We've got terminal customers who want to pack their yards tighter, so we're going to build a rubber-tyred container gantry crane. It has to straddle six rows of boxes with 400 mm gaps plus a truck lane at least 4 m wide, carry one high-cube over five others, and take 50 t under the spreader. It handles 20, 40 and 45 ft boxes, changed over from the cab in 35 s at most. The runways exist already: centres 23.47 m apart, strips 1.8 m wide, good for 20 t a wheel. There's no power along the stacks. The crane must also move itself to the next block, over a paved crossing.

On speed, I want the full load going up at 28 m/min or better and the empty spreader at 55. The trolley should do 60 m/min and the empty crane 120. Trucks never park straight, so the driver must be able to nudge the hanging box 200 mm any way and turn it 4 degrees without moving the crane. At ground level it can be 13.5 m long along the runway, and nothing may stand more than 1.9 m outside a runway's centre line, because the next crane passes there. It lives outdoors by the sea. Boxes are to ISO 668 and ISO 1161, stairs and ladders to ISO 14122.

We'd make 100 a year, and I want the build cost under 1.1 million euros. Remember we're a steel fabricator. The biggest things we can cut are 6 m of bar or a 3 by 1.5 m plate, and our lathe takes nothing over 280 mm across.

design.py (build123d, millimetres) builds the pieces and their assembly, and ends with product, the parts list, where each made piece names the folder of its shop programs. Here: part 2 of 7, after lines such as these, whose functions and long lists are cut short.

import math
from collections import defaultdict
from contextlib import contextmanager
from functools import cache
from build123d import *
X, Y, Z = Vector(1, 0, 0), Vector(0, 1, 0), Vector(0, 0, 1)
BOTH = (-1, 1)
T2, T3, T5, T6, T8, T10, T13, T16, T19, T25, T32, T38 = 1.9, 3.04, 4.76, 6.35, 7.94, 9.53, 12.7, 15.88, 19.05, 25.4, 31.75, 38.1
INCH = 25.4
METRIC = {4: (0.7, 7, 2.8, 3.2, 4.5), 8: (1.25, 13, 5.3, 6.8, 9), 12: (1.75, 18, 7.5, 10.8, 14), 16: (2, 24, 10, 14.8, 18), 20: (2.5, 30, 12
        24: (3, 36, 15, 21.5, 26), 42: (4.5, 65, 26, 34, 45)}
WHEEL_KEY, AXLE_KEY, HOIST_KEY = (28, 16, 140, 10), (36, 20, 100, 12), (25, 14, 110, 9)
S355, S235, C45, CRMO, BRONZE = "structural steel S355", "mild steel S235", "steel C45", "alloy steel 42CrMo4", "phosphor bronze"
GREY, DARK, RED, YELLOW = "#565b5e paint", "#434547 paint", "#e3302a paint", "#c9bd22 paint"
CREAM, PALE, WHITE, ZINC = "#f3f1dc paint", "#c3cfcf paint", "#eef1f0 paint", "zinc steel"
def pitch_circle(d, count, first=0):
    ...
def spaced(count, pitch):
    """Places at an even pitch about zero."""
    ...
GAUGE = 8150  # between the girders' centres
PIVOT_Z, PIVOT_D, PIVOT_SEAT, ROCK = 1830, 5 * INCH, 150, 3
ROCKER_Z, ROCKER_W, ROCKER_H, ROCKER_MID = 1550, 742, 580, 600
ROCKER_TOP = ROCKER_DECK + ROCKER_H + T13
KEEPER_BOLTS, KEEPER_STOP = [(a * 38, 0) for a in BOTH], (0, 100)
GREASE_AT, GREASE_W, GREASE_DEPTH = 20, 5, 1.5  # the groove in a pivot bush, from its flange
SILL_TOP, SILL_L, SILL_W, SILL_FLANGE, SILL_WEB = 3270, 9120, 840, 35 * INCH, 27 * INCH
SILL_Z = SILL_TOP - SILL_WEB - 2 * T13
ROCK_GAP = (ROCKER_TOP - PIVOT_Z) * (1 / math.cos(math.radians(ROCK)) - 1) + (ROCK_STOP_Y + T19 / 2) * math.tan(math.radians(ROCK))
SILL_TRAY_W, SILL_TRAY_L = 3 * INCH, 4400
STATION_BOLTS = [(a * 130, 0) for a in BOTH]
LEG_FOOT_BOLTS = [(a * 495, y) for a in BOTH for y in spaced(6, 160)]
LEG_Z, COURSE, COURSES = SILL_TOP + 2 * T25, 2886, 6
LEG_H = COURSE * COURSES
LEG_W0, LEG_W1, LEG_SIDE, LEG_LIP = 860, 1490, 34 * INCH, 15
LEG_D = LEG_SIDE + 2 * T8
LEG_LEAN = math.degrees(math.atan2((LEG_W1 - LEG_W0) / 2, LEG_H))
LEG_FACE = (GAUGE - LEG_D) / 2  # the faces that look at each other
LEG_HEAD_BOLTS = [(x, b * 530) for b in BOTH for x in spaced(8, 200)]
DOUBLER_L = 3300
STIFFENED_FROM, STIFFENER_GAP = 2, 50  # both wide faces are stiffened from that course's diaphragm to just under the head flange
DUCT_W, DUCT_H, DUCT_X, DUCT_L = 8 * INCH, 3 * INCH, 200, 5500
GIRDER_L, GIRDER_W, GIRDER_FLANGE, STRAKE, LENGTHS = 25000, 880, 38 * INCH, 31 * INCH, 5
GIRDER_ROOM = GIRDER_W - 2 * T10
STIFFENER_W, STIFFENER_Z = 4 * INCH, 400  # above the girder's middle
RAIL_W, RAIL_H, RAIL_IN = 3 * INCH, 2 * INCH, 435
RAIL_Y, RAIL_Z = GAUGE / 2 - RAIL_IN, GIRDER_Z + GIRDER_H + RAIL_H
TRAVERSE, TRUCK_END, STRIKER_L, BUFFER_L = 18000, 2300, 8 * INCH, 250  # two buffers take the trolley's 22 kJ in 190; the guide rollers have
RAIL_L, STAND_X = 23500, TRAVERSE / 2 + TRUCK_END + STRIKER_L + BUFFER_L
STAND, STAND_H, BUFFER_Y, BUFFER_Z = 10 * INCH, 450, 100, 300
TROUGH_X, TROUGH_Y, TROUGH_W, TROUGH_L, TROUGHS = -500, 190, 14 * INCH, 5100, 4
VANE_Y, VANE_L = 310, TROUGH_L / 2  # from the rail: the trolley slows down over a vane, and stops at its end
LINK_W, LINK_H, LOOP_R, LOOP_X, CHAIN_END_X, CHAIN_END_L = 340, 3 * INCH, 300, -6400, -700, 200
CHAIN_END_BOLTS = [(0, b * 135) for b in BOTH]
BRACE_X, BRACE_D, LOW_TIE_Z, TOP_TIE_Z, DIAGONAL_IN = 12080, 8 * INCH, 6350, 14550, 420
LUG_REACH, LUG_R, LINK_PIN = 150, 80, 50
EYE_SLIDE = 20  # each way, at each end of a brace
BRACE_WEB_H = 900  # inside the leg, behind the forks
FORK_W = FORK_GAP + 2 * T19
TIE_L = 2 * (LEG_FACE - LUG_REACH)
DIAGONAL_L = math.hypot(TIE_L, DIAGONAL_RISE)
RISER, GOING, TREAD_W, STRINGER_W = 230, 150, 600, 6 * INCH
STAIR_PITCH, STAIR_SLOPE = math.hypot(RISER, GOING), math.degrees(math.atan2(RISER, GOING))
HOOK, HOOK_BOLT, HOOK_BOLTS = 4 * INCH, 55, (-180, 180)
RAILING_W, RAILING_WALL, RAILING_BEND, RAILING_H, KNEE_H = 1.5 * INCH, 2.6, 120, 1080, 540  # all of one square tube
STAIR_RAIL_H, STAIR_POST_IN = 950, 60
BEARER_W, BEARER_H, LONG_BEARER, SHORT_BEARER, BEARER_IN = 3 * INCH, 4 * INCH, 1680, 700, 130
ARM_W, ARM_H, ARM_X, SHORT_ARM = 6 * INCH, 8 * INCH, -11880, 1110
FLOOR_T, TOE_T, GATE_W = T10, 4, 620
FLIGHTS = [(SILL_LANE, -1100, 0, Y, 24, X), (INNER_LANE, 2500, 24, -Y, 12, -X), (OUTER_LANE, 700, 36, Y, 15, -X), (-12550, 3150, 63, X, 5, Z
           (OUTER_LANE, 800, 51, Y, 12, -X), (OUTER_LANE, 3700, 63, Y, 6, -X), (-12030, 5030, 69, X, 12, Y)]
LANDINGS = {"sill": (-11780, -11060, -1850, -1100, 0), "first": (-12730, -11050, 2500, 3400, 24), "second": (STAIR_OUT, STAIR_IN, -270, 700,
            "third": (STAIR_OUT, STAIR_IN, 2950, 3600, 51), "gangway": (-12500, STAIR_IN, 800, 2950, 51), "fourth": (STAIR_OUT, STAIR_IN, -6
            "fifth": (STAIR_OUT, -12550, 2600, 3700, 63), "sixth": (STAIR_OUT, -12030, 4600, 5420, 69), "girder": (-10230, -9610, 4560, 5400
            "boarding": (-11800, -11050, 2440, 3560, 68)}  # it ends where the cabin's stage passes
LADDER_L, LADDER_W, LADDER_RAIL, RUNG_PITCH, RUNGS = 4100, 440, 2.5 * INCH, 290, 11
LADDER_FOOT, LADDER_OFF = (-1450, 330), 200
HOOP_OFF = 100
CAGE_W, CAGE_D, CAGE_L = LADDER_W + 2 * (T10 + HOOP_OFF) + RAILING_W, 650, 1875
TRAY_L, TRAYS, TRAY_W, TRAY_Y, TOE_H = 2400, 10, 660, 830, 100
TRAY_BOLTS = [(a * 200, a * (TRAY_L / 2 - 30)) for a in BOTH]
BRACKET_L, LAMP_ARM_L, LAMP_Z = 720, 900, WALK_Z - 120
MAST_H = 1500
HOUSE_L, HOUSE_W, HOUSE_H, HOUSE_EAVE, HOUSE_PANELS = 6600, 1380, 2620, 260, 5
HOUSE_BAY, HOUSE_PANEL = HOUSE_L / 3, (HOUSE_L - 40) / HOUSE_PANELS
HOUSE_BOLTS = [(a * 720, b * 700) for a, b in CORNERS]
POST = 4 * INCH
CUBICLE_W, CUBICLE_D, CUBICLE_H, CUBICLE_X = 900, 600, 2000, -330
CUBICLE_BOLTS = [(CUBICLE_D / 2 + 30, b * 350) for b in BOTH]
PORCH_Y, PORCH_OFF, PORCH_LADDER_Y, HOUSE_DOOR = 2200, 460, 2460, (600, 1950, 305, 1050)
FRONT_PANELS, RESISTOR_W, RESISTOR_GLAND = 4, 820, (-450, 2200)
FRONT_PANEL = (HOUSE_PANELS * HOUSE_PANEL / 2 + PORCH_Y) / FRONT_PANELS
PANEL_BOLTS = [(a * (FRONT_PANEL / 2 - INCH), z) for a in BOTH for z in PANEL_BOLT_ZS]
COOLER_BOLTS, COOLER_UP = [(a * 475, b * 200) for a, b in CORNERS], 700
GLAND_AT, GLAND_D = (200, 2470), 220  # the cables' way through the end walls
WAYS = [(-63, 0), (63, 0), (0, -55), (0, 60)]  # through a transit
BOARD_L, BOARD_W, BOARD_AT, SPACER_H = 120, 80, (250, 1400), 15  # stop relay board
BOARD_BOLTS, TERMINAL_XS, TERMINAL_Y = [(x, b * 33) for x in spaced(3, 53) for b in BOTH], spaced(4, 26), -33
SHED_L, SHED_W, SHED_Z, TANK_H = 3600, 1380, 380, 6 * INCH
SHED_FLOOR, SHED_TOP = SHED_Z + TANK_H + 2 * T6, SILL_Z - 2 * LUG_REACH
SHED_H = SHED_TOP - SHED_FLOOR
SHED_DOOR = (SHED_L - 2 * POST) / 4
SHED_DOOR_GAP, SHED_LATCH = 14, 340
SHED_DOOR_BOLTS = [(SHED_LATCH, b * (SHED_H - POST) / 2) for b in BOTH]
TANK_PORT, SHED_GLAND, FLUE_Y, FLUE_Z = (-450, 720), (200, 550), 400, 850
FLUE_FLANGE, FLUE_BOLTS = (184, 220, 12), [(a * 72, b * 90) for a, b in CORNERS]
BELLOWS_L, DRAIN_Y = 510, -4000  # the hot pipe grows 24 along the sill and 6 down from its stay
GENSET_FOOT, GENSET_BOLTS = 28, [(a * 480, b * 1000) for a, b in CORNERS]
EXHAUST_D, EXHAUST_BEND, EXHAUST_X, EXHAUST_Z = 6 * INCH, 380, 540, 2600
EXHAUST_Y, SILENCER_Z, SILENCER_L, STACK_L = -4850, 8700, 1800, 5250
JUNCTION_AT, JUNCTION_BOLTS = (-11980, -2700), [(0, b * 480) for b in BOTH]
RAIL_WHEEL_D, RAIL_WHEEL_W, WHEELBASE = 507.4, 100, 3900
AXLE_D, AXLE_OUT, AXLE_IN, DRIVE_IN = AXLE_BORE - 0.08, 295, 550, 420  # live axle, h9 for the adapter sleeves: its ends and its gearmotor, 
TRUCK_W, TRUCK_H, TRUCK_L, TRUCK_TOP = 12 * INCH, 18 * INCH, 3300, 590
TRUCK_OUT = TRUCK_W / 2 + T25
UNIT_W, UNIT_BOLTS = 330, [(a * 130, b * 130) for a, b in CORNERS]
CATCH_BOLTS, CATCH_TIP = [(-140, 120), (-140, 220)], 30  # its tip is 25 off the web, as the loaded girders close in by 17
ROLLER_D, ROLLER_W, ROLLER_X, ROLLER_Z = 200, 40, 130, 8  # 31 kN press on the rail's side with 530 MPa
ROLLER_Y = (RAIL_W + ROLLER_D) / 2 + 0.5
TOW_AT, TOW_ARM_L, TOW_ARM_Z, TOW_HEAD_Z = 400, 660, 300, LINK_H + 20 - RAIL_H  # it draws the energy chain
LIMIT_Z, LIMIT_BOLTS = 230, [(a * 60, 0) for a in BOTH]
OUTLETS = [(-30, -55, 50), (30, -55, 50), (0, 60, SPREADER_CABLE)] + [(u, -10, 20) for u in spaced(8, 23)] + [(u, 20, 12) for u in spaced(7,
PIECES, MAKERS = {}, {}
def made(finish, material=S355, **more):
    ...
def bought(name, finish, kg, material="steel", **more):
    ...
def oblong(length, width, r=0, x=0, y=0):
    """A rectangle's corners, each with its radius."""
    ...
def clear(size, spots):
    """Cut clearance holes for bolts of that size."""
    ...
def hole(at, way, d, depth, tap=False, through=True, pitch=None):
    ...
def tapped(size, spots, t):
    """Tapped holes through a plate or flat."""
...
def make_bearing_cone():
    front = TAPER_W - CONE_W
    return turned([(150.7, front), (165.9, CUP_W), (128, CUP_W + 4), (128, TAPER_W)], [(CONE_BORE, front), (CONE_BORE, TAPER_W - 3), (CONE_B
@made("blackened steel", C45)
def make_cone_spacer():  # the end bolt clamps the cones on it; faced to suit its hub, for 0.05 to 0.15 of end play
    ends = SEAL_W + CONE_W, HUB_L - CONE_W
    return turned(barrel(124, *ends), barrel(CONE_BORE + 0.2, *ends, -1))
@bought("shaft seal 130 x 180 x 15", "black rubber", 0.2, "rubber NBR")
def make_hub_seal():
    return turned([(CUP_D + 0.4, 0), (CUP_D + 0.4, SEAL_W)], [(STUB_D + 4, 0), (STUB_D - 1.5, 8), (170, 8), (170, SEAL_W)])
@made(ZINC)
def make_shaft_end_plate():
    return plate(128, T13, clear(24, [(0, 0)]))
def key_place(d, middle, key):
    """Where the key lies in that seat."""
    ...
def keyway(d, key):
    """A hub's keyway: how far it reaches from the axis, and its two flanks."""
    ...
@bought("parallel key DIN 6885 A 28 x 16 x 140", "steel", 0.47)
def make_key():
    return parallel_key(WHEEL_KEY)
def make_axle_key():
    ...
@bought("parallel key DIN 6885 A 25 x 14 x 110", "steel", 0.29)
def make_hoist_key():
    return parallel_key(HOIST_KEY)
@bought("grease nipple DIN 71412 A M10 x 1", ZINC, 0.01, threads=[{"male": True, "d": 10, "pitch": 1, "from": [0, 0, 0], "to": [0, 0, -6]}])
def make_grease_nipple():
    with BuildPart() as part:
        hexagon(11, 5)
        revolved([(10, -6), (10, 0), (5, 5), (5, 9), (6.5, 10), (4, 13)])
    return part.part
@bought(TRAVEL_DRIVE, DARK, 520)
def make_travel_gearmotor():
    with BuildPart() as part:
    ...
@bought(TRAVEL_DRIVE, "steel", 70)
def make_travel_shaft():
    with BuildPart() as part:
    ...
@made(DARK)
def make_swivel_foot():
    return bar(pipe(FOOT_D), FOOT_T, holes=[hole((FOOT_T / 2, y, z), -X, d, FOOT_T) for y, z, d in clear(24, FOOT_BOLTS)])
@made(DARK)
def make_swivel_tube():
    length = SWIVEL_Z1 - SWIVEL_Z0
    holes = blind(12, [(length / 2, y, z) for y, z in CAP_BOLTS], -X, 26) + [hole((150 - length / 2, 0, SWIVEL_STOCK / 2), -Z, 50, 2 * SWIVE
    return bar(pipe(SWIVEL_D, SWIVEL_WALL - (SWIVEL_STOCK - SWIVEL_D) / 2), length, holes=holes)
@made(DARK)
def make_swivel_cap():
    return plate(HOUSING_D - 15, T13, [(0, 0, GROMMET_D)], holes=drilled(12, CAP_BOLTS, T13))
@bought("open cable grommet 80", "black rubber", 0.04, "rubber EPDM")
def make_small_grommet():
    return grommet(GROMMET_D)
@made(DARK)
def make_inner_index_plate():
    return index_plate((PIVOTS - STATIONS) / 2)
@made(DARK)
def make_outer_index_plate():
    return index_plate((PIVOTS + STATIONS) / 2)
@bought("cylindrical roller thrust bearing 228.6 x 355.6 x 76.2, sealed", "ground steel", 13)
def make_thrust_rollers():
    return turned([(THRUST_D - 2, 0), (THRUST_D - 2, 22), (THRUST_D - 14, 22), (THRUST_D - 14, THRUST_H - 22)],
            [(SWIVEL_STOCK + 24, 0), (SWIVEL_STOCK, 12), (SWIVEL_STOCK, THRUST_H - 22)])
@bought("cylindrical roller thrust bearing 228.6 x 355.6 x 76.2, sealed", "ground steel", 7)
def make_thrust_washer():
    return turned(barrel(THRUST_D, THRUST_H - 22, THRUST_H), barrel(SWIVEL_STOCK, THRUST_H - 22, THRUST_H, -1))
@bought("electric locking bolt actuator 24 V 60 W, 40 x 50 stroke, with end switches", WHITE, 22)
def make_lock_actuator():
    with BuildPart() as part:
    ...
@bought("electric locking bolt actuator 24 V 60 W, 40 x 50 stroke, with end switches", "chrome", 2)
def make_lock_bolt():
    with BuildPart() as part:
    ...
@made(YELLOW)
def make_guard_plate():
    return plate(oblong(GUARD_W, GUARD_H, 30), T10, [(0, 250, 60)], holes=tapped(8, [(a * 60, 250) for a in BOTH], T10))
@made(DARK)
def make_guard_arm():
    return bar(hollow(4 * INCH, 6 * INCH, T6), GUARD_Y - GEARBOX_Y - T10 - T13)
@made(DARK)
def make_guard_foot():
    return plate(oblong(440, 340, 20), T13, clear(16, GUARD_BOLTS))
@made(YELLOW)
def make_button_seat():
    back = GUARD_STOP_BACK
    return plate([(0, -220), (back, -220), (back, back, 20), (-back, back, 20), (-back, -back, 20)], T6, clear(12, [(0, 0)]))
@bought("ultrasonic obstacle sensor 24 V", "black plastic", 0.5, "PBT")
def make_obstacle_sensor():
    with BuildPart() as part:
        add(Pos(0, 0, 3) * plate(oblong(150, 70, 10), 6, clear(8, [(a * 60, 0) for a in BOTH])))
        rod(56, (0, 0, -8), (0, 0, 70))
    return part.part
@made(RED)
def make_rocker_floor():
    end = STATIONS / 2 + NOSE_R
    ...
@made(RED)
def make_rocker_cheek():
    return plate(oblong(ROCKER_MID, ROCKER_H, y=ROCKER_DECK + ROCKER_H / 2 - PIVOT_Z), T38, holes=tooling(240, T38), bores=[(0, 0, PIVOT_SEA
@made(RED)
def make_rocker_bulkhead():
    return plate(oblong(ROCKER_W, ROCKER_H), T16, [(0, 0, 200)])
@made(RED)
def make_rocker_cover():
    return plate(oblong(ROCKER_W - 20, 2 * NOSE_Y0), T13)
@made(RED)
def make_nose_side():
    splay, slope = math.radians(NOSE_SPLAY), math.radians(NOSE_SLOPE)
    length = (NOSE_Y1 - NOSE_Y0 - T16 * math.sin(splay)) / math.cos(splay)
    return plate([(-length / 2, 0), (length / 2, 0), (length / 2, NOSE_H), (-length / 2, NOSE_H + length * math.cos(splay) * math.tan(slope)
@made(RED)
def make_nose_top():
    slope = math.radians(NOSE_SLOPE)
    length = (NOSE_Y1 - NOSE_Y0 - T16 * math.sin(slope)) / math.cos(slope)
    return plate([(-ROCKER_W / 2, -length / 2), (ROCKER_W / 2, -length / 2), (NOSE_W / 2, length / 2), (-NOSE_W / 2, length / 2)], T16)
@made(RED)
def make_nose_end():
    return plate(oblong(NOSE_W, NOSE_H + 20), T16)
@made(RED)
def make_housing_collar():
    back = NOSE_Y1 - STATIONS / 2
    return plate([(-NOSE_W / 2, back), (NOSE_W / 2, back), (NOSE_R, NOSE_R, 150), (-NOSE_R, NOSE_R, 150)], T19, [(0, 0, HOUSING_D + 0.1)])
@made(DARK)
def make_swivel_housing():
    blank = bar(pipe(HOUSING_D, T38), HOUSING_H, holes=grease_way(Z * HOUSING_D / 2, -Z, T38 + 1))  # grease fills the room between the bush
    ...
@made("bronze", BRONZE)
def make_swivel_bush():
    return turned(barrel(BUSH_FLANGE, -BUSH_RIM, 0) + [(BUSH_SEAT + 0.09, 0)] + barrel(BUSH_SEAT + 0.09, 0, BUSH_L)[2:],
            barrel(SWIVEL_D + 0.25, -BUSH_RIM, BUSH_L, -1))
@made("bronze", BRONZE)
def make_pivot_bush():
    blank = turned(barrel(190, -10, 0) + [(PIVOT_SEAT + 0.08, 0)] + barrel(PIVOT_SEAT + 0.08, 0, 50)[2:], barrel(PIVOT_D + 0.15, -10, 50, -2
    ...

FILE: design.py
@made("chrome", "hardened shaft steel")
def make_pivot_pin():
    end, groove, holes = SILL_W / 2, ROCKER_W / 2 - GREASE_AT, []
    for s in BOTH:
        holes += [hole((s * groove, b * PIVOT_D / 2, 0), Y * -b, 16, PIVOT_D / 2) for b in BOTH] + grease_way(X * s * end, X * -s, end - groove)
        holes += blind(16, [(s * end, y, z) for y, z in KEEPER_BOLTS], X * -s, 34)
    return bar(pipe(PIVOT_D), SILL_W, holes=holes)


@made(GREY)
def make_keeper_plate():
    return plate(oblong(170, 220, 40, y=25), T13, clear(16, KEEPER_BOLTS + [KEEPER_STOP]) + [(0, 0, 26)])


# ---------------------------------------------------------------- Sills, legs and girders

@made(GREY)
def make_sill_flange():
    return bar(flat(SILL_FLANGE, T13), SILL_L / 2)


@made(GREY)
def make_sill_web():
    return bar(flat(SILL_WEB, T13), SILL_L / 2)


@made(GREY)
def make_sill_diaphragm():
    return plate(oblong(SILL_W - 2 * T13, SILL_WEB), T10, windows=[oblong(400, 300, 100)])


@made(GREY)
def make_sill_end():
    return plate(oblong(SILL_W - 2 * T13, SILL_WEB), T10, holes=tapped(8, STATION_BOLTS, T10))


@made(GREY)
def make_pivot_lug():
    top = SILL_Z - PIVOT_Z
    return plate([(-290, top), (-170, -160, 120), (170, -160, 120), (290, top)], T38, holes=tapped(16, [KEEPER_STOP], T38) + tooling(180, T38),
            bores=[(0, 0, PIVOT_D + 0.25)])


@made(GREY)
def make_rocker_stop():
    """Two of these, each under a diaphragm, box the pivot lugs in down to the rocker: 60 kN along the girders leaves 92 MPa in a lug."""
    return plate(oblong(SILL_W - 2 * T38, SILL_Z - ROCKER_TOP - ROCK_GAP), T19)


@made(PALE, S235)
def make_sill_tray():
    return bar(channel(SILL_TRAY_W, 2 * INCH, 4), SILL_TRAY_L)


@made(GREY)
def make_foot_flange():
    return plate(oblong(1080, 950, 20), T25, windows=[oblong(600, 620, 100)], holes=drilled(24, LEG_FOOT_BOLTS, T25))


@made(GREY)
def make_head_flange():
    return plate(oblong(1600, 1150, 20), T32, windows=[oblong(1200, 620, 100)], holes=drilled(24, LEG_HEAD_BOLTS, T32))


def leg_width(z):
    return LEG_W0 + (LEG_W1 - LEG_W0) * z / LEG_H


def leg_plate(course):
    low, high = leg_width((course - 1) * COURSE) / 2, leg_width(course * COURSE) / 2
    return plate([(0, -low), (COURSE, -high), (COURSE, high), (0, low)], T8)


def leg_diaphragm(course):
    width = leg_width(course * COURSE - 110) - 2 * (LEG_LIP + T10)
    notches = [oblong(T10 + 1, 2 * STIFFENER_W + 1, 0, 0.5, b * LEG_SIDE / 2) for b in BOTH if course >= STIFFENED_FROM]
    return plate(oblong(width, LEG_SIDE), T6, windows=[oblong(width - 300, LEG_SIDE - 300, 150), *notches])


@made(GREY)
def make_leg_plate_a():
    return leg_plate(1)


@made(GREY)
def make_leg_plate_b():
    return leg_plate(2)


@made(GREY)
def make_leg_plate_c():
    return leg_plate(3)


@made(GREY)
def make_leg_plate_d():
    return leg_plate(4)


@made(GREY)
def make_leg_plate_e():
    return leg_plate(5)


@made(GREY)
def make_leg_plate_f():
    return leg_plate(6)


@made(GREY)
def make_leg_diaphragm_a():
    return leg_diaphragm(1)


@made(GREY)
def make_leg_diaphragm_b():
    return leg_diaphragm(2)


@made(GREY)
def make_leg_diaphragm_c():
    return leg_diaphragm(3)


@made(GREY)
def make_leg_diaphragm_d():
    return leg_diaphragm(4)


@made(GREY)
def make_leg_diaphragm_e():
    return leg_diaphragm(5)


LEG_PLATES = [make_leg_plate_a, make_leg_plate_b, make_leg_plate_c, make_leg_plate_d, make_leg_plate_e, make_leg_plate_f]
LEG_DIAPHRAGMS = [make_leg_diaphragm_a, make_leg_diaphragm_b, make_leg_diaphragm_c, make_leg_diaphragm_d, make_leg_diaphragm_e]


@made(GREY)
def make_brace_web():
    return plate(oblong(LEG_SIDE, BRACE_WEB_H), T13)


@made(GREY)
def make_lifting_lug():
    return plate([(0, -220), (190, -70, 60), (190, 70, 60), (0, 220)], T25, [(105, 0, 70)])


@made(GREY)
def make_leg_side():
    return bar(flat(T10, LEG_SIDE), 2 * COURSE / math.cos(math.radians(LEG_LEAN)), (LEG_LEAN, LEG_LEAN))


@made(GREY)
def make_leg_doubler():
    return bar(flat(30 * INCH, T13), DOUBLER_L)


@made(GREY)
def make_cable_duct():
    return bar(channel(DUCT_W, DUCT_H, 4), DUCT_L)


@made(GREY)
def make_girder_flange():
    return bar(flat(GIRDER_FLANGE, T16), GIRDER_L / LENGTHS)


@made(GREY)
def make_girder_web():
    return bar(flat(STRAKE, T10), GIRDER_L / LENGTHS)


@made(GREY)
def make_web_stiffener():
    return bar(flat(STIFFENER_W, T10), RAIL_L / 4)


@made(GREY)
def make_girder_diaphragm():
    notches = [oblong(2 * STIFFENER_W + 1, T10 + 1, 0, a * GIRDER_ROOM / 2, STIFFENER_Z + 0.5) for a in BOTH]
    return plate(oblong(GIRDER_ROOM, 2 * STRAKE), T6, windows=[oblong(500, 900, 200), *notches])


@made(GREY)
def make_girder_end():
    return plate(oblong(GIRDER_ROOM, 2 * STRAKE), T10)


@made("steel")
def make_trolley_rail():
    return bar(flat(RAIL_W, RAIL_H), RAIL_L / LENGTHS)


@made(GREY)
def make_buffer_stand():
    return bar(hollow(STAND, STAND, T16), STAND_H, holes=[hole((BUFFER_Z - STAND_H / 2, STAND / 2, 0), -Y, 12, T16, tap=True)])


@made(GREY)
def make_stand_cap():
    return plate(oblong(STAND - 16, STAND - 16, 24), T6)


@bought("cellular crane buffer 250 x 250, 12.5 kJ, with M12 stud", "black plastic", 10, "polyurethane on steel",
        threads=[{"male": True, "d": 12, "pitch": 1.75, "from": [0, 0, 0], "to": [0, 0, -35]}])
def make_buffer():
    return turned([(12, -35), (12, 0), (250, 0), (250, BUFFER_L - 30), (210, BUFFER_L)])


@made(GREY)
def make_cable_trough():
    return bar(channel(TROUGH_W, 6 * INCH, 4), TROUGH_L)


@made(GREY)
def make_guide_angle():  # a vane of the limit switch, or a rail for the energy chain's upper run beyond its fixed end
    return bar(angle_bar(2 * INCH, RAIL_H, 5), VANE_L)


@made(GREY)
def make_chain_seat():
    return plate(oblong(CHAIN_END_L - 80, 50), T32, holes=tapped(12, [(0, 0)], T32))


ENERGY_CHAIN = "gliding energy chain 340 x 76, bend radius 300, 12 m"


def chain_end():
    """Feature: the chain's last link, round its cables."""
    block((-CHAIN_END_L / 2, CHAIN_END_L / 2), (-LINK_W / 2, LINK_W / 2), (0, LINK_H))
    block((-CHAIN_END_L, CHAIN_END_L), (-100, 100), (0, LINK_H - 6), mode=Mode.SUBTRACT)


@bought(ENERGY_CHAIN + ", with fixed end bracket", "black plastic", 2.4, "PA6-GF30")
def make_energy_chain():
    with BuildPart() as part:
        chain_end()
        block((-CHAIN_END_L / 2 + 30, CHAIN_END_L / 2 - 30), (-LINK_W, LINK_W), (0, T32), mode=Mode.SUBTRACT)
        drill([hole((x, y, 0), Z, d, LINK_H) for x, y, d in clear(12, CHAIN_END_BOLTS)])
    return part.part


@bought("floating tow head for " + ENERGY_CHAIN, ZINC, 9)
def make_tow_head():
    top = TOW_ARM_Z - T38 / 2 - TOW_HEAD_Z
    with BuildPart() as part:
        chain_end()
        for _, y in CHAIN_END_BOLTS:
            block((-35, 35), (y - 20, y + 20), (LINK_H, top))
        holes = drill(blind(12, [(x, y, top) for x, y in CHAIN_END_BOLTS], -Z, 30))
    return noted(part, holes=holes)


def lug(t, reach=LUG_REACH):
    return plate([(-reach, -LUG_R), (LUG_R, -LUG_R, LUG_R - 5), (LUG_R, LUG_R, LUG_R - 5), (-reach, LUG_R)], t, bores=[(0, 0, LINK_PIN)])


@made(GREY)
def make_fork_lug():
    return lug(T19)


@made(GREY)
def make_eye():
    """Its tail slides in the cap's slot, and is welded there at the trial assembly with both pins in: that sets the brace's length."""
    return lug(T32, LUG_REACH + T16 + EYE_SLIDE)


@made(RED, folder="fork_lug")
def make_red_fork_lug():
    return lug(T19)


@made(RED)
def make_red_eye():
    return lug(T32)


@made(GREY)
def make_brace_cap():
    return plate(BRACE_D + 20, T16, [(0, 60, 20)], [oblong(2 * LUG_R + 0.2, T32 + 0.2)])


@made(GREY)
def make_half_tie():
    return bar(pipe(BRACE_D, T6), TIE_L / 2 - LUG_REACH - T16)


@made(GREY)
def make_half_diagonal():
    return bar(pipe(BRACE_D, T10), DIAGONAL_L / 2 - LUG_REACH - T16)


@made(ZINC, CRMO)
def make_link_pin():
    d = LINK_PIN - 0.2
    return turned(barrel(68, -12, 0) + [(d, 0)] + barrel(d, 0, FORK_W + 0.2, 2)[2:], holes=blind(16, [(0, 0, FORK_W + 0.2)], -Z, 40))


@made(ZINC)
def make_pin_washer():
    return plate(70, T6, clear(16, [(0, 0)]))


@bought("corner station: 400 V to 24 V 10 A supply, remote I/O, horn and flashing beacon", WHITE, 6)
def make_corner_station():
    with BuildPart() as part:
        add(Pos(0, 0, 2) * plate(oblong(300, 330, 15), 4, clear(8, STATION_BOLTS)))
        block((-100, 100), (-160, 160), (4, 220), 15)
        rod(60, (0, -60, 220), (0, -60, 255))
        rod(130, (0, 160, 150), (0, 620, 150))
    return part.part


# ---------------------------------------------------------------- Stairs, landings and walkways

@made(WHITE)
def make_stanchion():
    outline = [(-40, 0), (60, 0), (30, 150), (30, RAILING_H + 35), (-30, RAILING_H + 35, 30), (-30, 150)]
    return plate(outline, T16, windows=[oblong(RAILING_W, RAILING_W + 1, 0, 30, z) for z in (KNEE_H, RAILING_H)])


def railing(length):
    """Hand and knee rail in one loop, closed at the middle of the knee rail."""
    x = (length - RAILING_W) / 2
    return bent([(0.5, KNEE_H), (x, KNEE_H), (x, RAILING_H), (-x, RAILING_H), (-x, KNEE_H), (-0.5, KNEE_H)], RAILING_W, RAILING_WALL, RAILING_BEND, square=True)


@made(WHITE, S235)
def make_railing_480():
    return railing(480)


@made(WHITE, S235)
def make_railing_700():
    return railing(700)


@made(WHITE, S235)
def make_railing_880():
    return railing(880)


@made(WHITE, S235)
def make_railing_1200():
    return railing(1200)


@made(WHITE, S235)
def make_railing_1400():
    return railing(1400)


@made(WHITE, S235)
def make_railing_1900():
    return railing(1900)


@made(WHITE, S235)
def make_railing_2320():
    return railing(2320)


def toe_plate(length):
    return bar(flat(4 * INCH, TOE_T), length)


@made(PALE, S235)
def make_toe_plate_480():
    return toe_plate(480)


@made(PALE, S235)
def make_toe_plate_700():
    return toe_plate(700)


@made(PALE, S235)
def make_toe_plate_880():
    return toe_plate(880)


RAILINGS = {480: make_railing_480, 700: make_railing_700, 880: make_railing_880, 1200: make_railing_1200, 1400: make_railing_1400,
        1900: make_railing_1900, 2320: make_railing_2320}
TOE_PLATES = {480: make_toe_plate_480, 700: make_toe_plate_700, 880: make_toe_plate_880}
TOE_RUNS = {1200: (480, 700), 1400: (700, 700), 1900: (700, 480, 700)}  # under the longer railings they lie end to end


@bought("self-closing safety gate 620 with weld-on post", WHITE, 14, S235)
def make_safety_gate():  # drawn shut, in one piece
    with BuildPart() as part:
        block((-25, 75), (-20, 80), (0, 10))
        block((-25, 25), (-20, 20), (10, RAILING_H + 20))
        block((25, GATE_W), (-15, 15), (KNEE_H - 15, RAILING_H + 15))
        block((55, GATE_W - 30), (-15, 15), (KNEE_H + 15, RAILING_H - 15), mode=Mode.SUBTRACT)
    return part.part


@bought("self-closing safety gate 620 with weld-on post and monitored solenoid lock 24 V", WHITE, 16, S235)
def make_boarding_gate():  # unlocked only while the trolley stands at its buffers, and the trolley starts only with it locked
    with BuildPart() as part:
        add(make_safety_gate())
        block((-25, 25), (20, 70), (850, 1050))
    return part.part


def stringer(risers, hooks=2):
    return bar(flat(STRINGER_W, T8), (risers * GOING - hooks * T8) * STAIR_PITCH / GOING, (STAIR_SLOPE, STAIR_SLOPE))


def stair_rail(risers):
    x0, x1, rise = STAIR_POST_IN, risers * GOING - STAIR_POST_IN, RISER / GOING
    return bent([(x0, x0 * rise - 130), (x0, x0 * rise + STAIR_RAIL_H), (x1, x1 * rise + STAIR_RAIL_H + 1), (x1, x1 * rise - 130)], RAILING_W, RAILING_WALL,
            RAILING_BEND, square=True)


def knee_rail(risers):
    return bar(hollow(RAILING_W, RAILING_W, RAILING_WALL), (risers * GOING - 2 * STAIR_POST_IN - RAILING_W) * STAIR_PITCH / GOING, (STAIR_SLOPE, STAIR_SLOPE))


@made(WHITE, S235)
def make_stringer_3():
    return stringer(3)


@made(WHITE, S235)
def make_stringer_5():
    return stringer(5)


@made(WHITE, S235)
def make_stringer_6():
    return stringer(6)


@made(WHITE, S235)
def make_stringer_12():
    return stringer(12)


@made(WHITE, S235)
def make_stringer_15():
    return stringer(15)


@made(WHITE, S235)
def make_half_stringer_24():
    return stringer(12, 1)


@made(WHITE, S235)
def make_stair_rail_3():
    return stair_rail(3)


@made(WHITE, S235)
def make_stair_rail_5():
    return stair_rail(5)


@made(WHITE, S235)
def make_stair_rail_6():
    return stair_rail(6)


@made(WHITE, S235)
def make_stair_rail_12():
    return stair_rail(12)


@made(WHITE, S235)
def make_stair_rail_15():
    return stair_rail(15)


@made(WHITE, S235)
def make_knee_rail_5():
    return knee_rail(5)


@made(WHITE, S235)
def make_knee_rail_6():
    return knee_rail(6)


@made(WHITE, S235)
def make_knee_rail_12():
    return knee_rail(12)


@made(WHITE, S235)
def make_knee_rail_15():
    return knee_rail(15)


STRINGERS = {3: make_stringer_3, 5: make_stringer_5, 6: make_stringer_6, 12: make_stringer_12, 15: make_stringer_15, 24: make_half_stringer_24}
STAIR_RAILS = {3: make_stair_rail_3, 5: make_stair_rail_5, 6: make_stair_rail_6, 12: make_stair_rail_12, 15: make_stair_rail_15}
KNEE_RAILS = {5: make_knee_rail_5, 6: make_knee_rail_6, 12: make_knee_rail_12, 15: make_knee_rail_15}


@made(WHITE, S235)
def make_tread():
    return bar(channel(7 * INCH, 1.5 * INCH, 3), TREAD_W, holes=[hole((x, 0, 0), Z, 14, 3) for x in spaced(3, 200)])  # drains


@made(WHITE, S235)
def make_stair_hook():
    return bar(angle_bar(HOOK, HOOK, T8), TREAD_W + 2 * T8 + 20, holes=[hole((x, HOOK_BOLT + T8, 0), Z, METRIC[12][4], T8) for x in HOOK_BOLTS])


def hook_spots(edge, inward):
    """Where a flight's hook is bolted to the floor whose edge it hangs on."""
    return [Vector(edge) + inward * HOOK_BOLT + Z.cross(inward) * s for s in HOOK_BOLTS]


def landing(name):
    x0, x1, y0, y1, level = LANDINGS[name]
    spots = []
    for x, y, start, way, risers, _ in FLIGHTS:
        spots += hook_spots((x, y), -way) * (start == level) + hook_spots(Vector(x, y) + way * risers * GOING, way) * (start + risers == level)
    return plate(oblong(x1 - x0, y1 - y0), FLOOR_T, clear(12, [(p.X - (x0 + x1) / 2, p.Y - (y0 + y1) / 2) for p in spots if x0 < p.X < x1 and y0 < p.Y < y1]))


def landing_arm(name):
    y0, y1 = LANDINGS[name][2:4]
    return bar(hollow(ARM_W, ARM_H, T8), (LEG_FACE - y0 if y0 < GAUGE / 2 else y1 - LEG_FACE - LEG_D) - 60)


@made(PALE)
def make_sill_landing():
    return landing("sill")


@made(PALE)
def make_first_landing():
    return landing("first")


@made(PALE)
def make_second_landing():
    return landing("second")


@made(PALE)
def make_third_landing():
    return landing("third")


@made(PALE)
def make_gangway_landing():
    return landing("gangway")


@made(PALE)
def make_fourth_landing():
    return landing("fourth")


@made(PALE)
def make_fifth_landing():
    return landing("fifth")


@made(PALE)
def make_boarding_landing():
    return landing("boarding")


@made(PALE)
def make_sixth_landing():
    return landing("sixth")


@made(PALE)
def make_girder_landing():
    return landing("girder")


@made(PALE)
def make_short_landing_arm():
    return bar(hollow(ARM_W, ARM_H, T8), SHORT_ARM)


@made(PALE)
def make_second_landing_arm():
    return landing_arm("second")


@made(PALE)
def make_fourth_landing_arm():
    return landing_arm("fourth")


@made(GREY)
def make_arm_backing():  # carries an arm on through the leg, whose two faces take the longest arm's 47 kNm as 54 kN in their planes
    return bar(hollow(ARM_W, ARM_H, T8), LEG_SIDE)


LANDING_PLATES = {name: MAKERS[f"{name.capitalize()} landing"] for name in LANDINGS}
LANDING_ARMS = dict.fromkeys(("first", "fifth", "boarding", "sixth"), make_short_landing_arm) | {"second": make_second_landing_arm, "fourth": make_fourth_landing_arm}


@made(PALE, S235)
def make_long_bearer():
    return bar(hollow(BEARER_W, BEARER_H, 5), LONG_BEARER)


@made(PALE, S235)
def make_short_bearer():
    return bar(hollow(BEARER_W, BEARER_H, 5), SHORT_BEARER)


@made(PALE, S235)
def make_step_bearer():
    return bar(hollow(BEARER_W, ARM_H, 5), SHORT_BEARER)


@made(WHITE, S235)
def make_ladder_rail():
    return bar(flat(LADDER_RAIL, T10), LADDER_L)


@made(WHITE, S235)
def make_rung():
    return bar(pipe(INCH), LADDER_W)


@made(WHITE, S235)
def make_ladder_stay():
    return bar(flat(LADDER_RAIL, T10), LADDER_OFF)


@made(WHITE, S235)
def make_cage_hoop():
    return bent([(-25, -CAGE_W / 2), (CAGE_D, -CAGE_W / 2), (CAGE_D, CAGE_W / 2), (-25, CAGE_W / 2)], RAILING_W, RAILING_WALL, 180, square=True)


@made(WHITE, S235)
def make_cage_bar():
    return bar(flat(2 * INCH, T6), CAGE_L)


@made(WHITE, S235)
def make_hoop_spacer():
    return bar(hollow(RAILING_W, RAILING_W, RAILING_WALL), HOOP_OFF)


@made(WHITE, S235)
def make_porch_stay():
    return bar(flat(LADDER_RAIL, T10), PORCH_OFF)


@bought("weld-on fall-arrest rail EN 353-1, 3 m", WHITE, 12, S235)
def make_arrest_rail():  # the power side has no room for a cage
    with BuildPart() as part:
        block((0, 20), (-25, 25), (0, 3000))
        block((4, 20), (-8, 8), (0, 3000), mode=Mode.SUBTRACT)
    return part.part


@made(PALE, S235)
def make_walkway_tray():
    slots = [oblong(20, 400, 0, x, y) for x in spaced(2, 300) for y in spaced(3, 700)]  # drains
    return folded([(-TRAY_W / 2, TOE_H), (-TRAY_W / 2, 0), (TRAY_W / 2, 0), (TRAY_W / 2, TOE_H)], TRAY_L - 4, T3, clear(12, TRAY_BOLTS), slots)


@made(PALE, S235)
def make_tray_rib():
    return bar(flat(2 * INCH, T10), TRAY_W - 20)


@made(GREY)
def make_walkway_bracket():
    centre = TRAY_Y - (GIRDER_W + BRACKET_L) / 2
    return bar(hollow(6 * INCH, 3 * INCH, T13), BRACKET_L, holes=[hole((centre + x, y - math.copysign(TRAY_L / 2, y), 1.5 * INCH), -Z, 12, T13, tap=True)
            for x, y in TRAY_BOLTS])


@made(PALE)
def make_lamp_arm():
    return bar(hollow(3 * INCH, 3 * INCH, T8), LAMP_ARM_L, holes=[hole((LAMP_ARM_L / 2 - x, 0, 1.5 * INCH), -Z, 8, T8, tap=True) for x in (80, 130)])


@bought("floodlight 230 V 400 W with bracket", WHITE, 16, "aluminium")
def make_floodlight():
    with BuildPart() as part:
        for z, width, depth in ((-40, 620, 480), (200, 440, 260)):
            with BuildSketch(Plane.XY.offset(z)), Locations((5 + depth / 2, 0)):
                Rectangle(depth, width)
        loft()
        block((-155, 20), (-40, 40), (0, 6))
        drill([hole((-x, 0, 0), Z, METRIC[8][4], 6) for x in (80, 130)])
    return part.part


@made(WHITE, S235)
def make_mast():
    return bar(pipe(60.3, 4), MAST_H)


@made(WHITE, S235)
def make_mast_cap():
    return plate(80, T16, holes=tapped(16, [(0, 0)], T16))


@bought("cup anemometer 24 V, 4-20 mA", "grey plastic", 0.8, "aluminium", threads=[{"male": True, "d": 16, "pitch": 2, "from": [0, 0, 0], "to": [0, 0, -20]}])
def make_wind_gauge():
    with BuildPart() as part:
        revolved([(16, -20), (16, 0), (60, 0), (60, 100), (30, 130), (30, 180)])
        for x, y in pitch_circle(200, 3):
            rod(10, (0, 0, 165), (x, y, 165))
            rod(60, (x, y, 140), (x, y, 190))
    return part.part


# ---------------------------------------------------------------- Houses, supply and controls

def louvres(rows, columns, gap, y):
    return [oblong(200, gap, 0, x, y + z) for x in spaced(columns, 220) for z in spaced(rows, 50)]


@bought("sealed cable transit grommet 220, IP66, for cables 3 x 60 and 45, with blanking plugs", "black rubber", 0.7, "rubber EPDM")
def make_cable_transit():  # the plugs in its spare ways are left off
    return transit([(*way, d) for way, d in zip(WAYS, (60, 60, 60, 45))])


@bought("sealed cable transit grommet 220, IP66, for 18 cables of 12 to 50", "black rubber", 0.7, "rubber EPDM")
def make_outlet_transit():
    return transit(OUTLETS)


@bought("closed-circuit air conditioner with heater, 400 V, 6 kW, IP55, with flange gasket", DARK, 60)
def make_air_conditioner():
    with BuildPart() as part:
        add(Pos(0, 0, 3) * plate(oblong(1000, 540, 10), 6, clear(12, COOLER_BOLTS)))
        block((-440, 440), (-270, 270), (6, 250), 30)
        rod(400, (-190, 0, 235), (-190, 0, 250), Mode.SUBTRACT)  # fan
        for y in spaced(6, 70):
            block((80, 390), (y - 18, y + 18), (235, 250), mode=Mode.SUBTRACT)
    return part.part


def cooler_cuts(y):
    """The bolt holes and the two air openings behind an air conditioner."""
    return clear(12, [(u, y + v) for u, v in COOLER_BOLTS]), [oblong(250, 300, 20, a * 220, y) for a in BOTH]


@made(GREY)
def make_house_bearer():
    return bar(flat(6 * INCH, T25), 1500, holes=tapped(16, [(x, 0) for x, _ in HOUSE_BOLTS[::2]], T25))


@made(RED, S235)
def make_house_floor():
    return plate(oblong(1490, HOUSE_BAY), T6, clear(16, HOUSE_BOLTS) + clear(12,
            [(CUBICLE_X + x, y + v) for v in spaced(2, CUBICLE_W + 40) for x, y in CUBICLE_BOLTS]))


@made(RED, S235)
def make_house_wall():
    x, top = (T3 - HOUSE_W) / 2, HOUSE_H - T3 / 2
    return folded([(x, 0), (x, top - HOUSE_EAVE), (x + HOUSE_EAVE, top), (x + HOUSE_EAVE + 80, top)], HOUSE_PANEL, T3)

@made(RED, S235)
def make_house_end():
    x = HOUSE_W / 2
    outline = [(-x, 0), (x, 0), (x, HOUSE_H), (HOUSE_EAVE - x, HOUSE_H), (-x, HOUSE_H - HOUSE_EAVE)]
    return plate(outline, T5, [(*GLAND_AT, GLAND_D)], holes=tapped(4, [(BOARD_AT[0] + u, BOARD_AT[1] + v) for u, v in BOARD_BOLTS], T5))


@made(RED, S235)
def make_house_partition():
    back, front, top, (w, h, x, z) = T3 - HOUSE_W / 2, HOUSE_W / 2, HOUSE_H - T3, HOUSE_DOOR
    eave, lip = HOUSE_EAVE - 0.8, back + HOUSE_EAVE + 79
    outline = [(back, 0), (front, 0), (front, HOUSE_H), (lip, HOUSE_H), (lip, top), (back + eave, top, 8), (back, top - eave, 8)]
    return plate(outline, T5, [(*GLAND_AT, GLAND_D), (*RESISTOR_GLAND, GLAND_D)], [oblong(w, h, 20, x, z)])


@bought("steel door 600 x 1950, IP55, with weld-in frame, seal, hinges and lock", RED, 48, S235)
def make_house_door():  # drawn shut in its frame
    w, h, x, z = HOUSE_DOOR
    with BuildPart() as part:
        extrude(shape(oblong(w + 60, h + 60, 10, x, z)), amount=-12)
        extrude(shape(oblong(w, h, 20, x, z)), amount=-40)
        block((x + 130, x + 260), (z - 15, z + 15), (-85, -40), 8)
    return part.part


@made(WHITE, S235)
def make_grab_rail():
    return bent([(-460, 0), (-460, 300), (460, 300), (460, 0)], T25, 0, 60)


@made(RED, S235)
def make_house_roof():
    return plate(oblong(HOUSE_W - HOUSE_EAVE, HOUSE_BAY), T3)


@made(RED, S235)
def make_house_post():
    return bar(hollow(POST, 2 * INCH, T8), HOUSE_H, holes=[hole((z, math.copysign(INCH, y), INCH), -Z, 8, T8, tap=True) for y, z in PANEL_BOLTS])


def front_panel(cuts=(), windows=()):
    """It is bedded on sealant and screwed on, and comes off only to change a cubicle."""
    return plate(oblong(FRONT_PANEL - 6, HOUSE_H - 1, 5), T3, [*((x, y, 10) for x, y in PANEL_BOLTS), *cuts], windows)


@made(RED, S235)
def make_house_panel():
    return front_panel()


@made(RED, S235)
def make_cooler_panel():
    return front_panel(*cooler_cuts(COOLER_UP))


@made(DARK, S235)
def make_aerial_post():
    return bent([(0, 0), (0, 560), (220, 560)], T32, 0, RAILING_BEND)


def cubicle():
    """A floor-standing cubicle with its door, keypad and air inlet toward +x."""
    x, y = CUBICLE_D / 2, CUBICLE_W / 2
    with BuildPart() as part:
        block((-x, x), (-y, y), (0, CUBICLE_H))
        block((x, x + 60), (-y, y), (0, 6))
        block((x, x + 12), (20 - y, y - 20), (140, CUBICLE_H - 20))
        block((x, x + 30), (-80, 80), (1400, 1620))
        block((x, x + 24), (-280, 280), (500, 800))
        drill([hole((u, v, 0), Z, d, 6) for u, v, d in clear(12, CUBICLE_BOLTS)])
    return part.part


@bought("rectifier cubicle 400 V 800 A with main breaker, contactor, earth-fault relay and braking chopper", PALE, 520)
def make_rectifier():
    return cubicle()


@bought("hoist inverter cubicle 600 V DC, 600 A, with fuses and brake output", PALE, 430)
def make_hoist_inverter():
    return cubicle()


@bought("gantry inverter cubicle 600 V DC, 8 x 60 A, with fuses and brake outputs", PALE, 480)
def make_gantry_inverter():
    return cubicle()


@bought("outdoor braking resistor 300 kW with fan 3 m3/s and insulated discharge hood", PALE, 380)
def make_brake_resistor():
    """It draws outside air low in the porch and blows it out overhead, away from the house: 77 K warmer while the rated load sinks."""
    x, y, mouth = CUBICLE_D / 2, CUBICLE_W / 2, HOUSE_W / 2 - CUBICLE_X + 100
    with BuildPart() as part:
        block((-x, x), (y - RESISTOR_W, y), (0, CUBICLE_H + 50))
        block((x, x + 60), (y - RESISTOR_W, y), (0, 6))
        block((-x, mouth), (y - RESISTOR_W, y), (CUBICLE_H + 50, CUBICLE_H + 340))
        block((x, mouth), (y - RESISTOR_W + 20, y - 20), (CUBICLE_H + 70, CUBICLE_H + 320), mode=Mode.SUBTRACT)
        for z in spaced(7, 100):
            block((x - 30, x), (y - RESISTOR_W + 50, y - 50), (470 + z, 540 + z), mode=Mode.SUBTRACT)
        drill([hole((u, v, 0), Z, d, 6) for u, v, d in clear(12, CUBICLE_BOLTS)])
    return part.part


@bought("control cubicle: PLC, industrial PC, 24 V 40 A supply, circuit breakers, emergency stop", PALE, 260)
def make_control_cubicle():
    return cubicle()


@made("green", "FR4")
def make_stop_board():
    with BuildPart() as part:
        with BuildSketch():
            Rectangle(BOARD_L, BOARD_W)
            with Locations(*BOARD_BOLTS):
                Circle(4.3 / 2, mode=Mode.SUBTRACT)
        extrude(amount=1.6)
    return part.part


@bought("hexagon standoff M4 x 15, male and female", "brass", 0.005, "brass",
        threads=[{"male": True, "d": 4, "pitch": 0.7, "from": [0, 0, 0], "to": [0, 0, -6]}])
def make_board_spacer():
    with BuildPart() as part:
        hexagon(7, SPACER_H)
        rod(4, (0, 0, 0), (0, 0, -6))
        holes = drill(blind(4, [(0, 0, SPACER_H)], -Z, 9))
    return noted(part, holes=holes)


@made(RED, S235)
def make_tank_plate():
    return plate(oblong(SHED_W + 20, SHED_L / 2 + 10), T6)


@made(RED, S235)
def make_tank_top():
    return plate(oblong(SHED_W + 20, SHED_L / 2 + 10), T6, [(*TANK_PORT, 76)])


@made(RED, S235)
def make_tank_boss():
    return plate(110, T25, holes=tapped(24, [(0, 0)], T25))


@bought("fuel suction pipe M24 with sealing ring and hose union", "brass", 0.4, "brass",
        threads=[{"male": True, "d": 24, "pitch": 3, "from": [0, 0, 0], "to": [0, 0, -24]}])
def make_tank_fitting():
    return turned([(18, -170), (18, -24), (24, -24), (24, 0), (50, 0), (50, 50)], [(14, -170), (14, 50)])


@bought("weld-on fuel filler neck DN 80 with vented cap", RED, 2, S235)
def make_filler_neck():
    return turned([(110, 0), (110, 6), (84, 6), (84, 200), (104, 200), (104, 230)], [(76, 0), (76, 220), (6, 220), (6, 230)])


@made(RED, S235)
def make_tank_side():
    return bar(flat(TANK_H, T10), SHED_L)


@made(RED, S235)
def make_tank_end():
    return bar(flat(TANK_H, T10), SHED_W - 2 * T10)


@made(RED, S235)
def make_tank_baffle():  # under each engine bed, from wall to wall; the fuel passes at its foot and the air at its head
    notches = [oblong(80, 40, 15, x, b * TANK_H / 2) for b, pitch in ((-1, 1000), (1, 1220)) for x in spaced(2, pitch)]
    return plate(oblong(SHED_W - 2 * T10, TANK_H), T10, windows=notches)


@made(RED, S235)
def make_engine_bed():
    return bar(flat(6 * INCH, T25), 1100, holes=tapped(20, [(x, 0) for x, _ in GENSET_BOLTS[::2]], T25))


@made(RED, S235)
def make_shed_post():
    return bar(hollow(POST, POST, T6), SHED_H - POST)


@made(RED, S235)
def make_shed_header():
    return bar(hollow(POST, POST, T10), SHED_W)


@made(RED, S235)
def make_shed_rail():
    return bar(hollow(POST, 2 * INCH, T8), SHED_L - 2 * POST, holes=[hole((y + SHED_LATCH, 0, INCH), -Z, 8, T8, tap=True) for y in spaced(4, SHED_DOOR)])


@made(RED, S235)
def make_shed_end():
    return plate(oblong(SHED_W, SHED_H), T5, [(*SHED_GLAND, GLAND_D)], louvres(23, 5, 34, -200))  # the engine's air comes in here


@made(RED, S235)
def make_shed_grille():
    return plate(oblong(SHED_W, SHED_H), T5, windows=louvres(26, 5, 34, -40))  # and leaves here, behind the radiator


@made(RED, S235)
def make_shed_roof():
    return plate(oblong(SHED_W - 20, SHED_L / 2 - POST), T3)


@made(RED, S235)
def make_shed_flue_roof():
    return plate(oblong(SHED_W - 20, SHED_L / 2 - POST), T3, windows=[oblong(EXHAUST_D + 40, 300, 60, -EXHAUST_X, (SHED_L / 2 - POST) / 2 - 450)])


@made(RED, S235)
def make_shed_door():
    return plate(oblong(SHED_DOOR - SHED_DOOR_GAP, SHED_H - 10, 5), T3, clear(8, SHED_DOOR_BOLTS), [oblong(30, 120, 10, SHED_LATCH, 0)])


@bought("weld-on lift-off hinge 12 x 80", RED, 0.08, S235)
def make_door_hinge():  # drawn in one piece, with its door screwed shut
    with BuildPart() as part:
        extrude(Plane.XZ * shape([(-12, 0), (0, 0), (0, 16, 5), (-12, 16, 5)]), amount=40, both=True)
    return part.part


@bought("diesel generator set 450 kW, 400 V three-phase, rubber-mounted on its skid, with radiator and starter battery", "#2f5f45 paint", 3400)
def make_generator_set():
    with BuildPart() as part:
        block((-520, 520), (-1500, 1500), (0, GENSET_FOOT))
        block((-420, 420), (-1500, 1500), (GENSET_FOOT, 180))  # skid
        rod(760, (0, -1480, 540), (0, -450, 540))  # alternator
        block((-250, 250), (-1400, -900), (850, 1130), 20)  # terminal box
        block((-330, 330), (-450, 1050), (180, 900), 60, Axis.Y)  # engine
        for y in spaced(6, 230):
            block((-180, 180), (200 + y, 400 + y), (900, 1100), 30)
        rod(700, (0, 1050, 800), (0, 1250, 800))  # fan cowl
        block((-520, 520), (1250, 1500), (180, 1400), 40, Axis.Y)  # radiator
        block((-EXHAUST_X - FLUE_FLANGE[0] / 2, -300), [y - FLUE_Y for y in spaced(2, FLUE_FLANGE[1])], (600, FLUE_Z), 20)  # turbocharger outlet
        drill([hole((x, y, 0), Z, d, GENSET_FOOT) for x, y, d in clear(20, GENSET_BOLTS)])
        holes = drill(blind(12, [(x - EXHAUST_X, y - FLUE_Y, FLUE_Z) for x, y in FLUE_BOLTS], -Z, 24))
    return noted(part, holes=holes)


@bought("exhaust bellows 6 inch x 510, grade 321, with carbon steel weld end and flange, and gasket", "steel", 8, S235)
def make_exhaust_bellows():
    folds = [(EXHAUST_D + 24 * (k % 2), BELLOWS_L / 2 + z) for k, z in enumerate(spaced(21, 20))]
    bore, (width, length, t) = EXHAUST_D - 2 * T6, FLUE_FLANGE
    with BuildPart() as part:
        add(Pos(0, 0, t / 2) * plate(oblong(width, length, 20), t, [(0, 0, bore)] + clear(12, FLUE_BOLTS)))
        revolved([(EXHAUST_D, t), *folds, (EXHAUST_D, BELLOWS_L)], [(bore, t), (bore, BELLOWS_L)])
    return part.part


@bought("weld-on condensate pot with drain cock, for 6 inch pipe", WHITE, 1, S235)
def make_exhaust_drain():
    with BuildPart() as part:
        revolved([(24, -230), (24, -190), (60, -190), (60, 0)], [(0, -230), (0, -184), (50, -184), (50, 0)])
        rod(EXHAUST_D, Y * -50, Y * 50, Mode.SUBTRACT)
    return part.part


@bought("counterweighted rain flap with weld-on collar, for 6 inch pipe", WHITE, 1.5, S235)
def make_rain_cap():  # drawn in one piece, as the gas holds it open
    r = EXHAUST_D / 2
    with BuildPart() as part:
        revolved([(EXHAUST_D + 8, -40), (EXHAUST_D + 8, 3)], [(EXHAUST_D + 0.1, -40), (EXHAUST_D + 0.1, 0), (EXHAUST_D - 6, 0), (EXHAUST_D - 6, 3)])
        block((r + 2, r + 24), (-10, 10), (-30, 20))
        with Locations(Pos(r + 14, 0, 14) * Rot(0, 50, 0)):
            rod(EXHAUST_D + 16, (-r - 14, 0, -1), (-r - 14, 0, 2))
            block((-r, 90), (-6, 6), (0, 16))
    return part.part


@made(GREY)
def make_exhaust_rest():  # the pipe slides on it
    tip, bed = -EXHAUST_X - 70, EXHAUST_Z - EXHAUST_D / 2
    return plate([(tip, bed - 40), (-300, bed - 40), (-300, SILL_Z), (-430, SILL_Z), (-430, bed), (tip, bed)], T10)


@made(WHITE, S235)
def make_exhaust_elbow():
    return bent([(FLUE_Y, SHED_FLOOR + T25 + FLUE_Z + BELLOWS_L), (FLUE_Y, EXHAUST_Z), (2400, EXHAUST_Z)], EXHAUST_D, T6, EXHAUST_BEND)


@made(WHITE, S235)
def make_exhaust_bend():
    blank = bent([(-EXHAUST_X, -2400), (-EXHAUST_X, EXHAUST_Y), (0, EXHAUST_Y)], EXHAUST_D, T6, EXHAUST_BEND)
    with BuildPart() as part:
        add(blank)
        holes = drill([hole((-EXHAUST_X, DRAIN_Y, -EXHAUST_D / 2), Z, 25, 2 * T6)])  # what runs down the stack leaves here
    return noted(part, **blank.sizes, holes=holes)


@made(WHITE, S235)
def make_exhaust_riser():
    return bent([(0, EXHAUST_Z), (EXHAUST_X, EXHAUST_Z), (EXHAUST_X, SILENCER_Z - STACK_L)], EXHAUST_D, T6, EXHAUST_BEND)


@made(WHITE, S235)
def make_exhaust_stack():
    return bar(pipe(EXHAUST_D, 3), STACK_L)


@made(WHITE, S235)
def make_silencer_shell():
    return bar(pipe(14 * INCH, 3), SILENCER_L - 2 * T5)


@made(WHITE, S235)
def make_silencer_end():
    return plate(14 * INCH + 12, T5, [(0, 0, EXHAUST_D - 10)])


STAY_FOOT = [(x, -EXHAUST_Y - (GAUGE + LEG_D) / 2) for x in (-110, -215)]


@made(GREY)
def make_exhaust_stay():
    return plate([(-60, 0), (60, 0), (60, 100), *STAY_FOOT], T25, [(0, 0, EXHAUST_D + 0.1)])


@made(GREY)
def make_exhaust_guide():  # the hot stack grows 95 upward through its guides
    return plate([(-110, -110, 90), (110, -110, 90), (110, 90), *STAY_FOOT, (-110, 0)], T8, [(0, 0, EXHAUST_D + 3)])


@made(GREY)
def make_junction_seat():
    return plate(oblong(320, 1040, 20), T32, holes=tapped(16, JUNCTION_BOLTS, T32))


@bought("outdoor enclosure 900 x 300 x 2000 with terminals and remote I/O", CREAM, 140)
def make_junction_cabinet():
    with BuildPart() as part:
        add(Pos(0, 0, 6) * plate(oblong(300, 1020), 12, clear(16, JUNCTION_BOLTS)))
        block((-150, 150), (-440, 440), (12, 2000), 12)
        block((-165, 165), (-450, 450), (2000, 2020))
    return part.part


# ---------------------------------------------------------------- Trolley

@made(RED)
def make_truck_beam():
    z = LIMIT_Z - TRUCK_TOP + TRUCK_H / 2
    return bar(hollow(TRUCK_W, TRUCK_H, T13), TRUCK_L, holes=[hole((x, TRUCK_W / 2, z), -Y, 12, T13, tap=True) for x, _ in LIMIT_BOLTS])


@made(RED)
def make_truck_cheek():
    back, front, low, high = 1200 - WHEELBASE / 2, TRUCK_END - T19 - WHEELBASE / 2, 60 - RAIL_WHEEL_D / 2, TRUCK_TOP - RAIL_WHEEL_D / 2
    slot = 74
    outline = [(back, low + 110), (-330, low), (-slot, low), (-slot, slot, slot - 1), (slot, slot, slot - 1), (slot, low), (front, low), (front, high), (back, high)]
    return plate(outline, T25, holes=tapped(24, UNIT_BOLTS, T25))


@made(RED)
def make_truck_end():
    return plate(oblong(2 * TRUCK_OUT, TRUCK_TOP - ROLLER_Z, y=(TRUCK_TOP + ROLLER_Z) / 2), T19, holes=tapped(16, CATCH_BOLTS, T19))


@made(RED)
def make_thrust_block():
    """It takes the wheel's load off the bearing's bolts."""
    return bar(flat(2 * INCH, T25), 200)


@made(RED)
def make_tow_arm():
    lane = GAUGE / 2 + TROUGH_Y - RAIL_Y - (TRUCK_W + TOW_ARM_L) / 2
    return bar(flat(3 * INCH, T38), TOW_ARM_L, holes=drilled(12, [(lane + y, x) for x, y in CHAIN_END_BOLTS], T38))


@made(RED)
def make_striker():
    return bar(hollow(STRIKER_L, 12 * INCH, T16), 250)


@bought("inductive slow-down, end and parking switch unit, range 20 mm, 24 V, on its bracket", "black plastic", 3)
def make_trolley_limit_switch():
    out = VANE_Y - TRUCK_W / 2
    with BuildPart() as part:
        add(Pos(0, 0, 3) * plate(oblong(160, 70, 10), 6, clear(12, LIMIT_BOLTS)))
        block((-20, 20), (-20, 20), (6, out + 20))
        block((-20, 20), (70 - LIMIT_Z, -20), (out - 20, out + 20))
        block((-110, 110), (12 - LIMIT_Z, 70 - LIMIT_Z), (out - 20, out + 20), 6)
    return part.part


@made(RED)
def make_wheel_cover():
    return plate(oblong(420, 2 * TRUCK_OUT - 20), T10)


@made(RED)
def make_roller_bracket():
    tip, side = ROLLER_X + 65, ROLLER_Y + 65
    outline = [(0, -95), (30, -95), (60, -side, 20), (tip, -side, 40), (tip, side, 40), (60, side, 20), (0, TRUCK_OUT - 15)]  # cut back for the lift-off catch
    return plate(outline, T38, holes=[hole((ROLLER_X, b * ROLLER_Y, T38 / 2), -Z, 36, T38, tap=True, pitch=3) for b in BOTH])


@bought("crane guide roller 200 x 40 with sealed bearings, on a stud M36 x 3", "ground steel", 11,
        threads=[{"male": True, "d": 36, "pitch": 3, "from": [0, 0, 0], "to": [0, 0, 38]}])
def make_guide_roller():
    return turned(barrel(ROLLER_D, -12 - ROLLER_W, -12) + [(110, -12), (110, 0), (36, 0), (36, 38)])


@made(RED)
def make_lift_off_catch():
    under_flange = -RAIL_H - T16 - 3
    return plate([(-176, 260), (-176, under_flange - 70, 20), (-CATCH_TIP, under_flange - 70), (-CATCH_TIP, under_flange), (-104, under_flange, 10), (-104, 260)], T19,
            holes=drilled(16, CATCH_BOLTS, T19))


@made("steel", CRMO)
def make_rail_wheel():
    tooling_holes = [hole((a * RAIL_WHEEL_W / 2, y, z), X * -a, METRIC[8][4], RAIL_WHEEL_W / 2) for a in BOTH for y, z in pitch_circle(280, 4, 45)]
    blank, (reach, flanks) = bar(pipe(RAIL_WHEEL_D), RAIL_WHEEL_W, holes=tooling_holes), keyway(AXLE_D, AXLE_KEY)
    with BuildPart() as part:
        add(blank)
        rod(AXLE_D - 0.09, X * -RAIL_WHEEL_W, X * RAIL_WHEEL_W, Mode.SUBTRACT)
        block((-RAIL_WHEEL_W, RAIL_WHEEL_W), (0, reach), flanks, mode=Mode.SUBTRACT)
    return noted(part, **blank.sizes, keyway=reach, bore=AXLE_D - 0.09)


@made("ground steel", CRMO)
def make_live_axle():
    blank = bar(pipe(AXLE_D), AXLE_OUT + AXLE_IN)
    seats = [x + (AXLE_OUT - AXLE_IN) / 2 for x in (0, DRIVE_IN)]
    with BuildPart() as part:
        add(blank)
        for x in seats:
            add(Location(Plane.YZ) * key_place(AXLE_D, x, AXLE_KEY) * make_axle_key(), mode=Mode.SUBTRACT)
    return noted(part, **blank.sizes, seats=seats)


AXLE_UNIT = "spherical roller flange bearing unit, four bolts, 5 1/2 inch, with tapered adapter sleeve and lock nut"


@bought(AXLE_UNIT, DARK, 32, "cast iron")
def make_axle_bearing():
    with BuildPart() as part:
        add(Pos(0, 0, 15) * plate(oblong(UNIT_W, UNIT_W, 30), 30, [(0, 0, 240)] + clear(24, UNIT_BOLTS)))
        revolved([(285, 0), (285, 90), (265, 100)], [(170.1, 0), *collar(170.1, 215.1, 19.9, 80.1), (170.1, 100)])
    return part.part


@bought(AXLE_UNIT, "ground steel", 11)
def make_axle_bearing_ring():  # inner ring and adapter sleeve in one, as the nut has pressed them tight on the axle
    return turned([(170, 1), *collar(170, 215, 20, 80), (170, 110)], barrel(AXLE_D - 0.02, 1, 110, -1))


TROLLEY_DRIVE = "hollow-shaft helical gearbox 35:1, bore 5 7/16 inch F7, with motor 400 V 7.5 kW, spring brake and encoder"
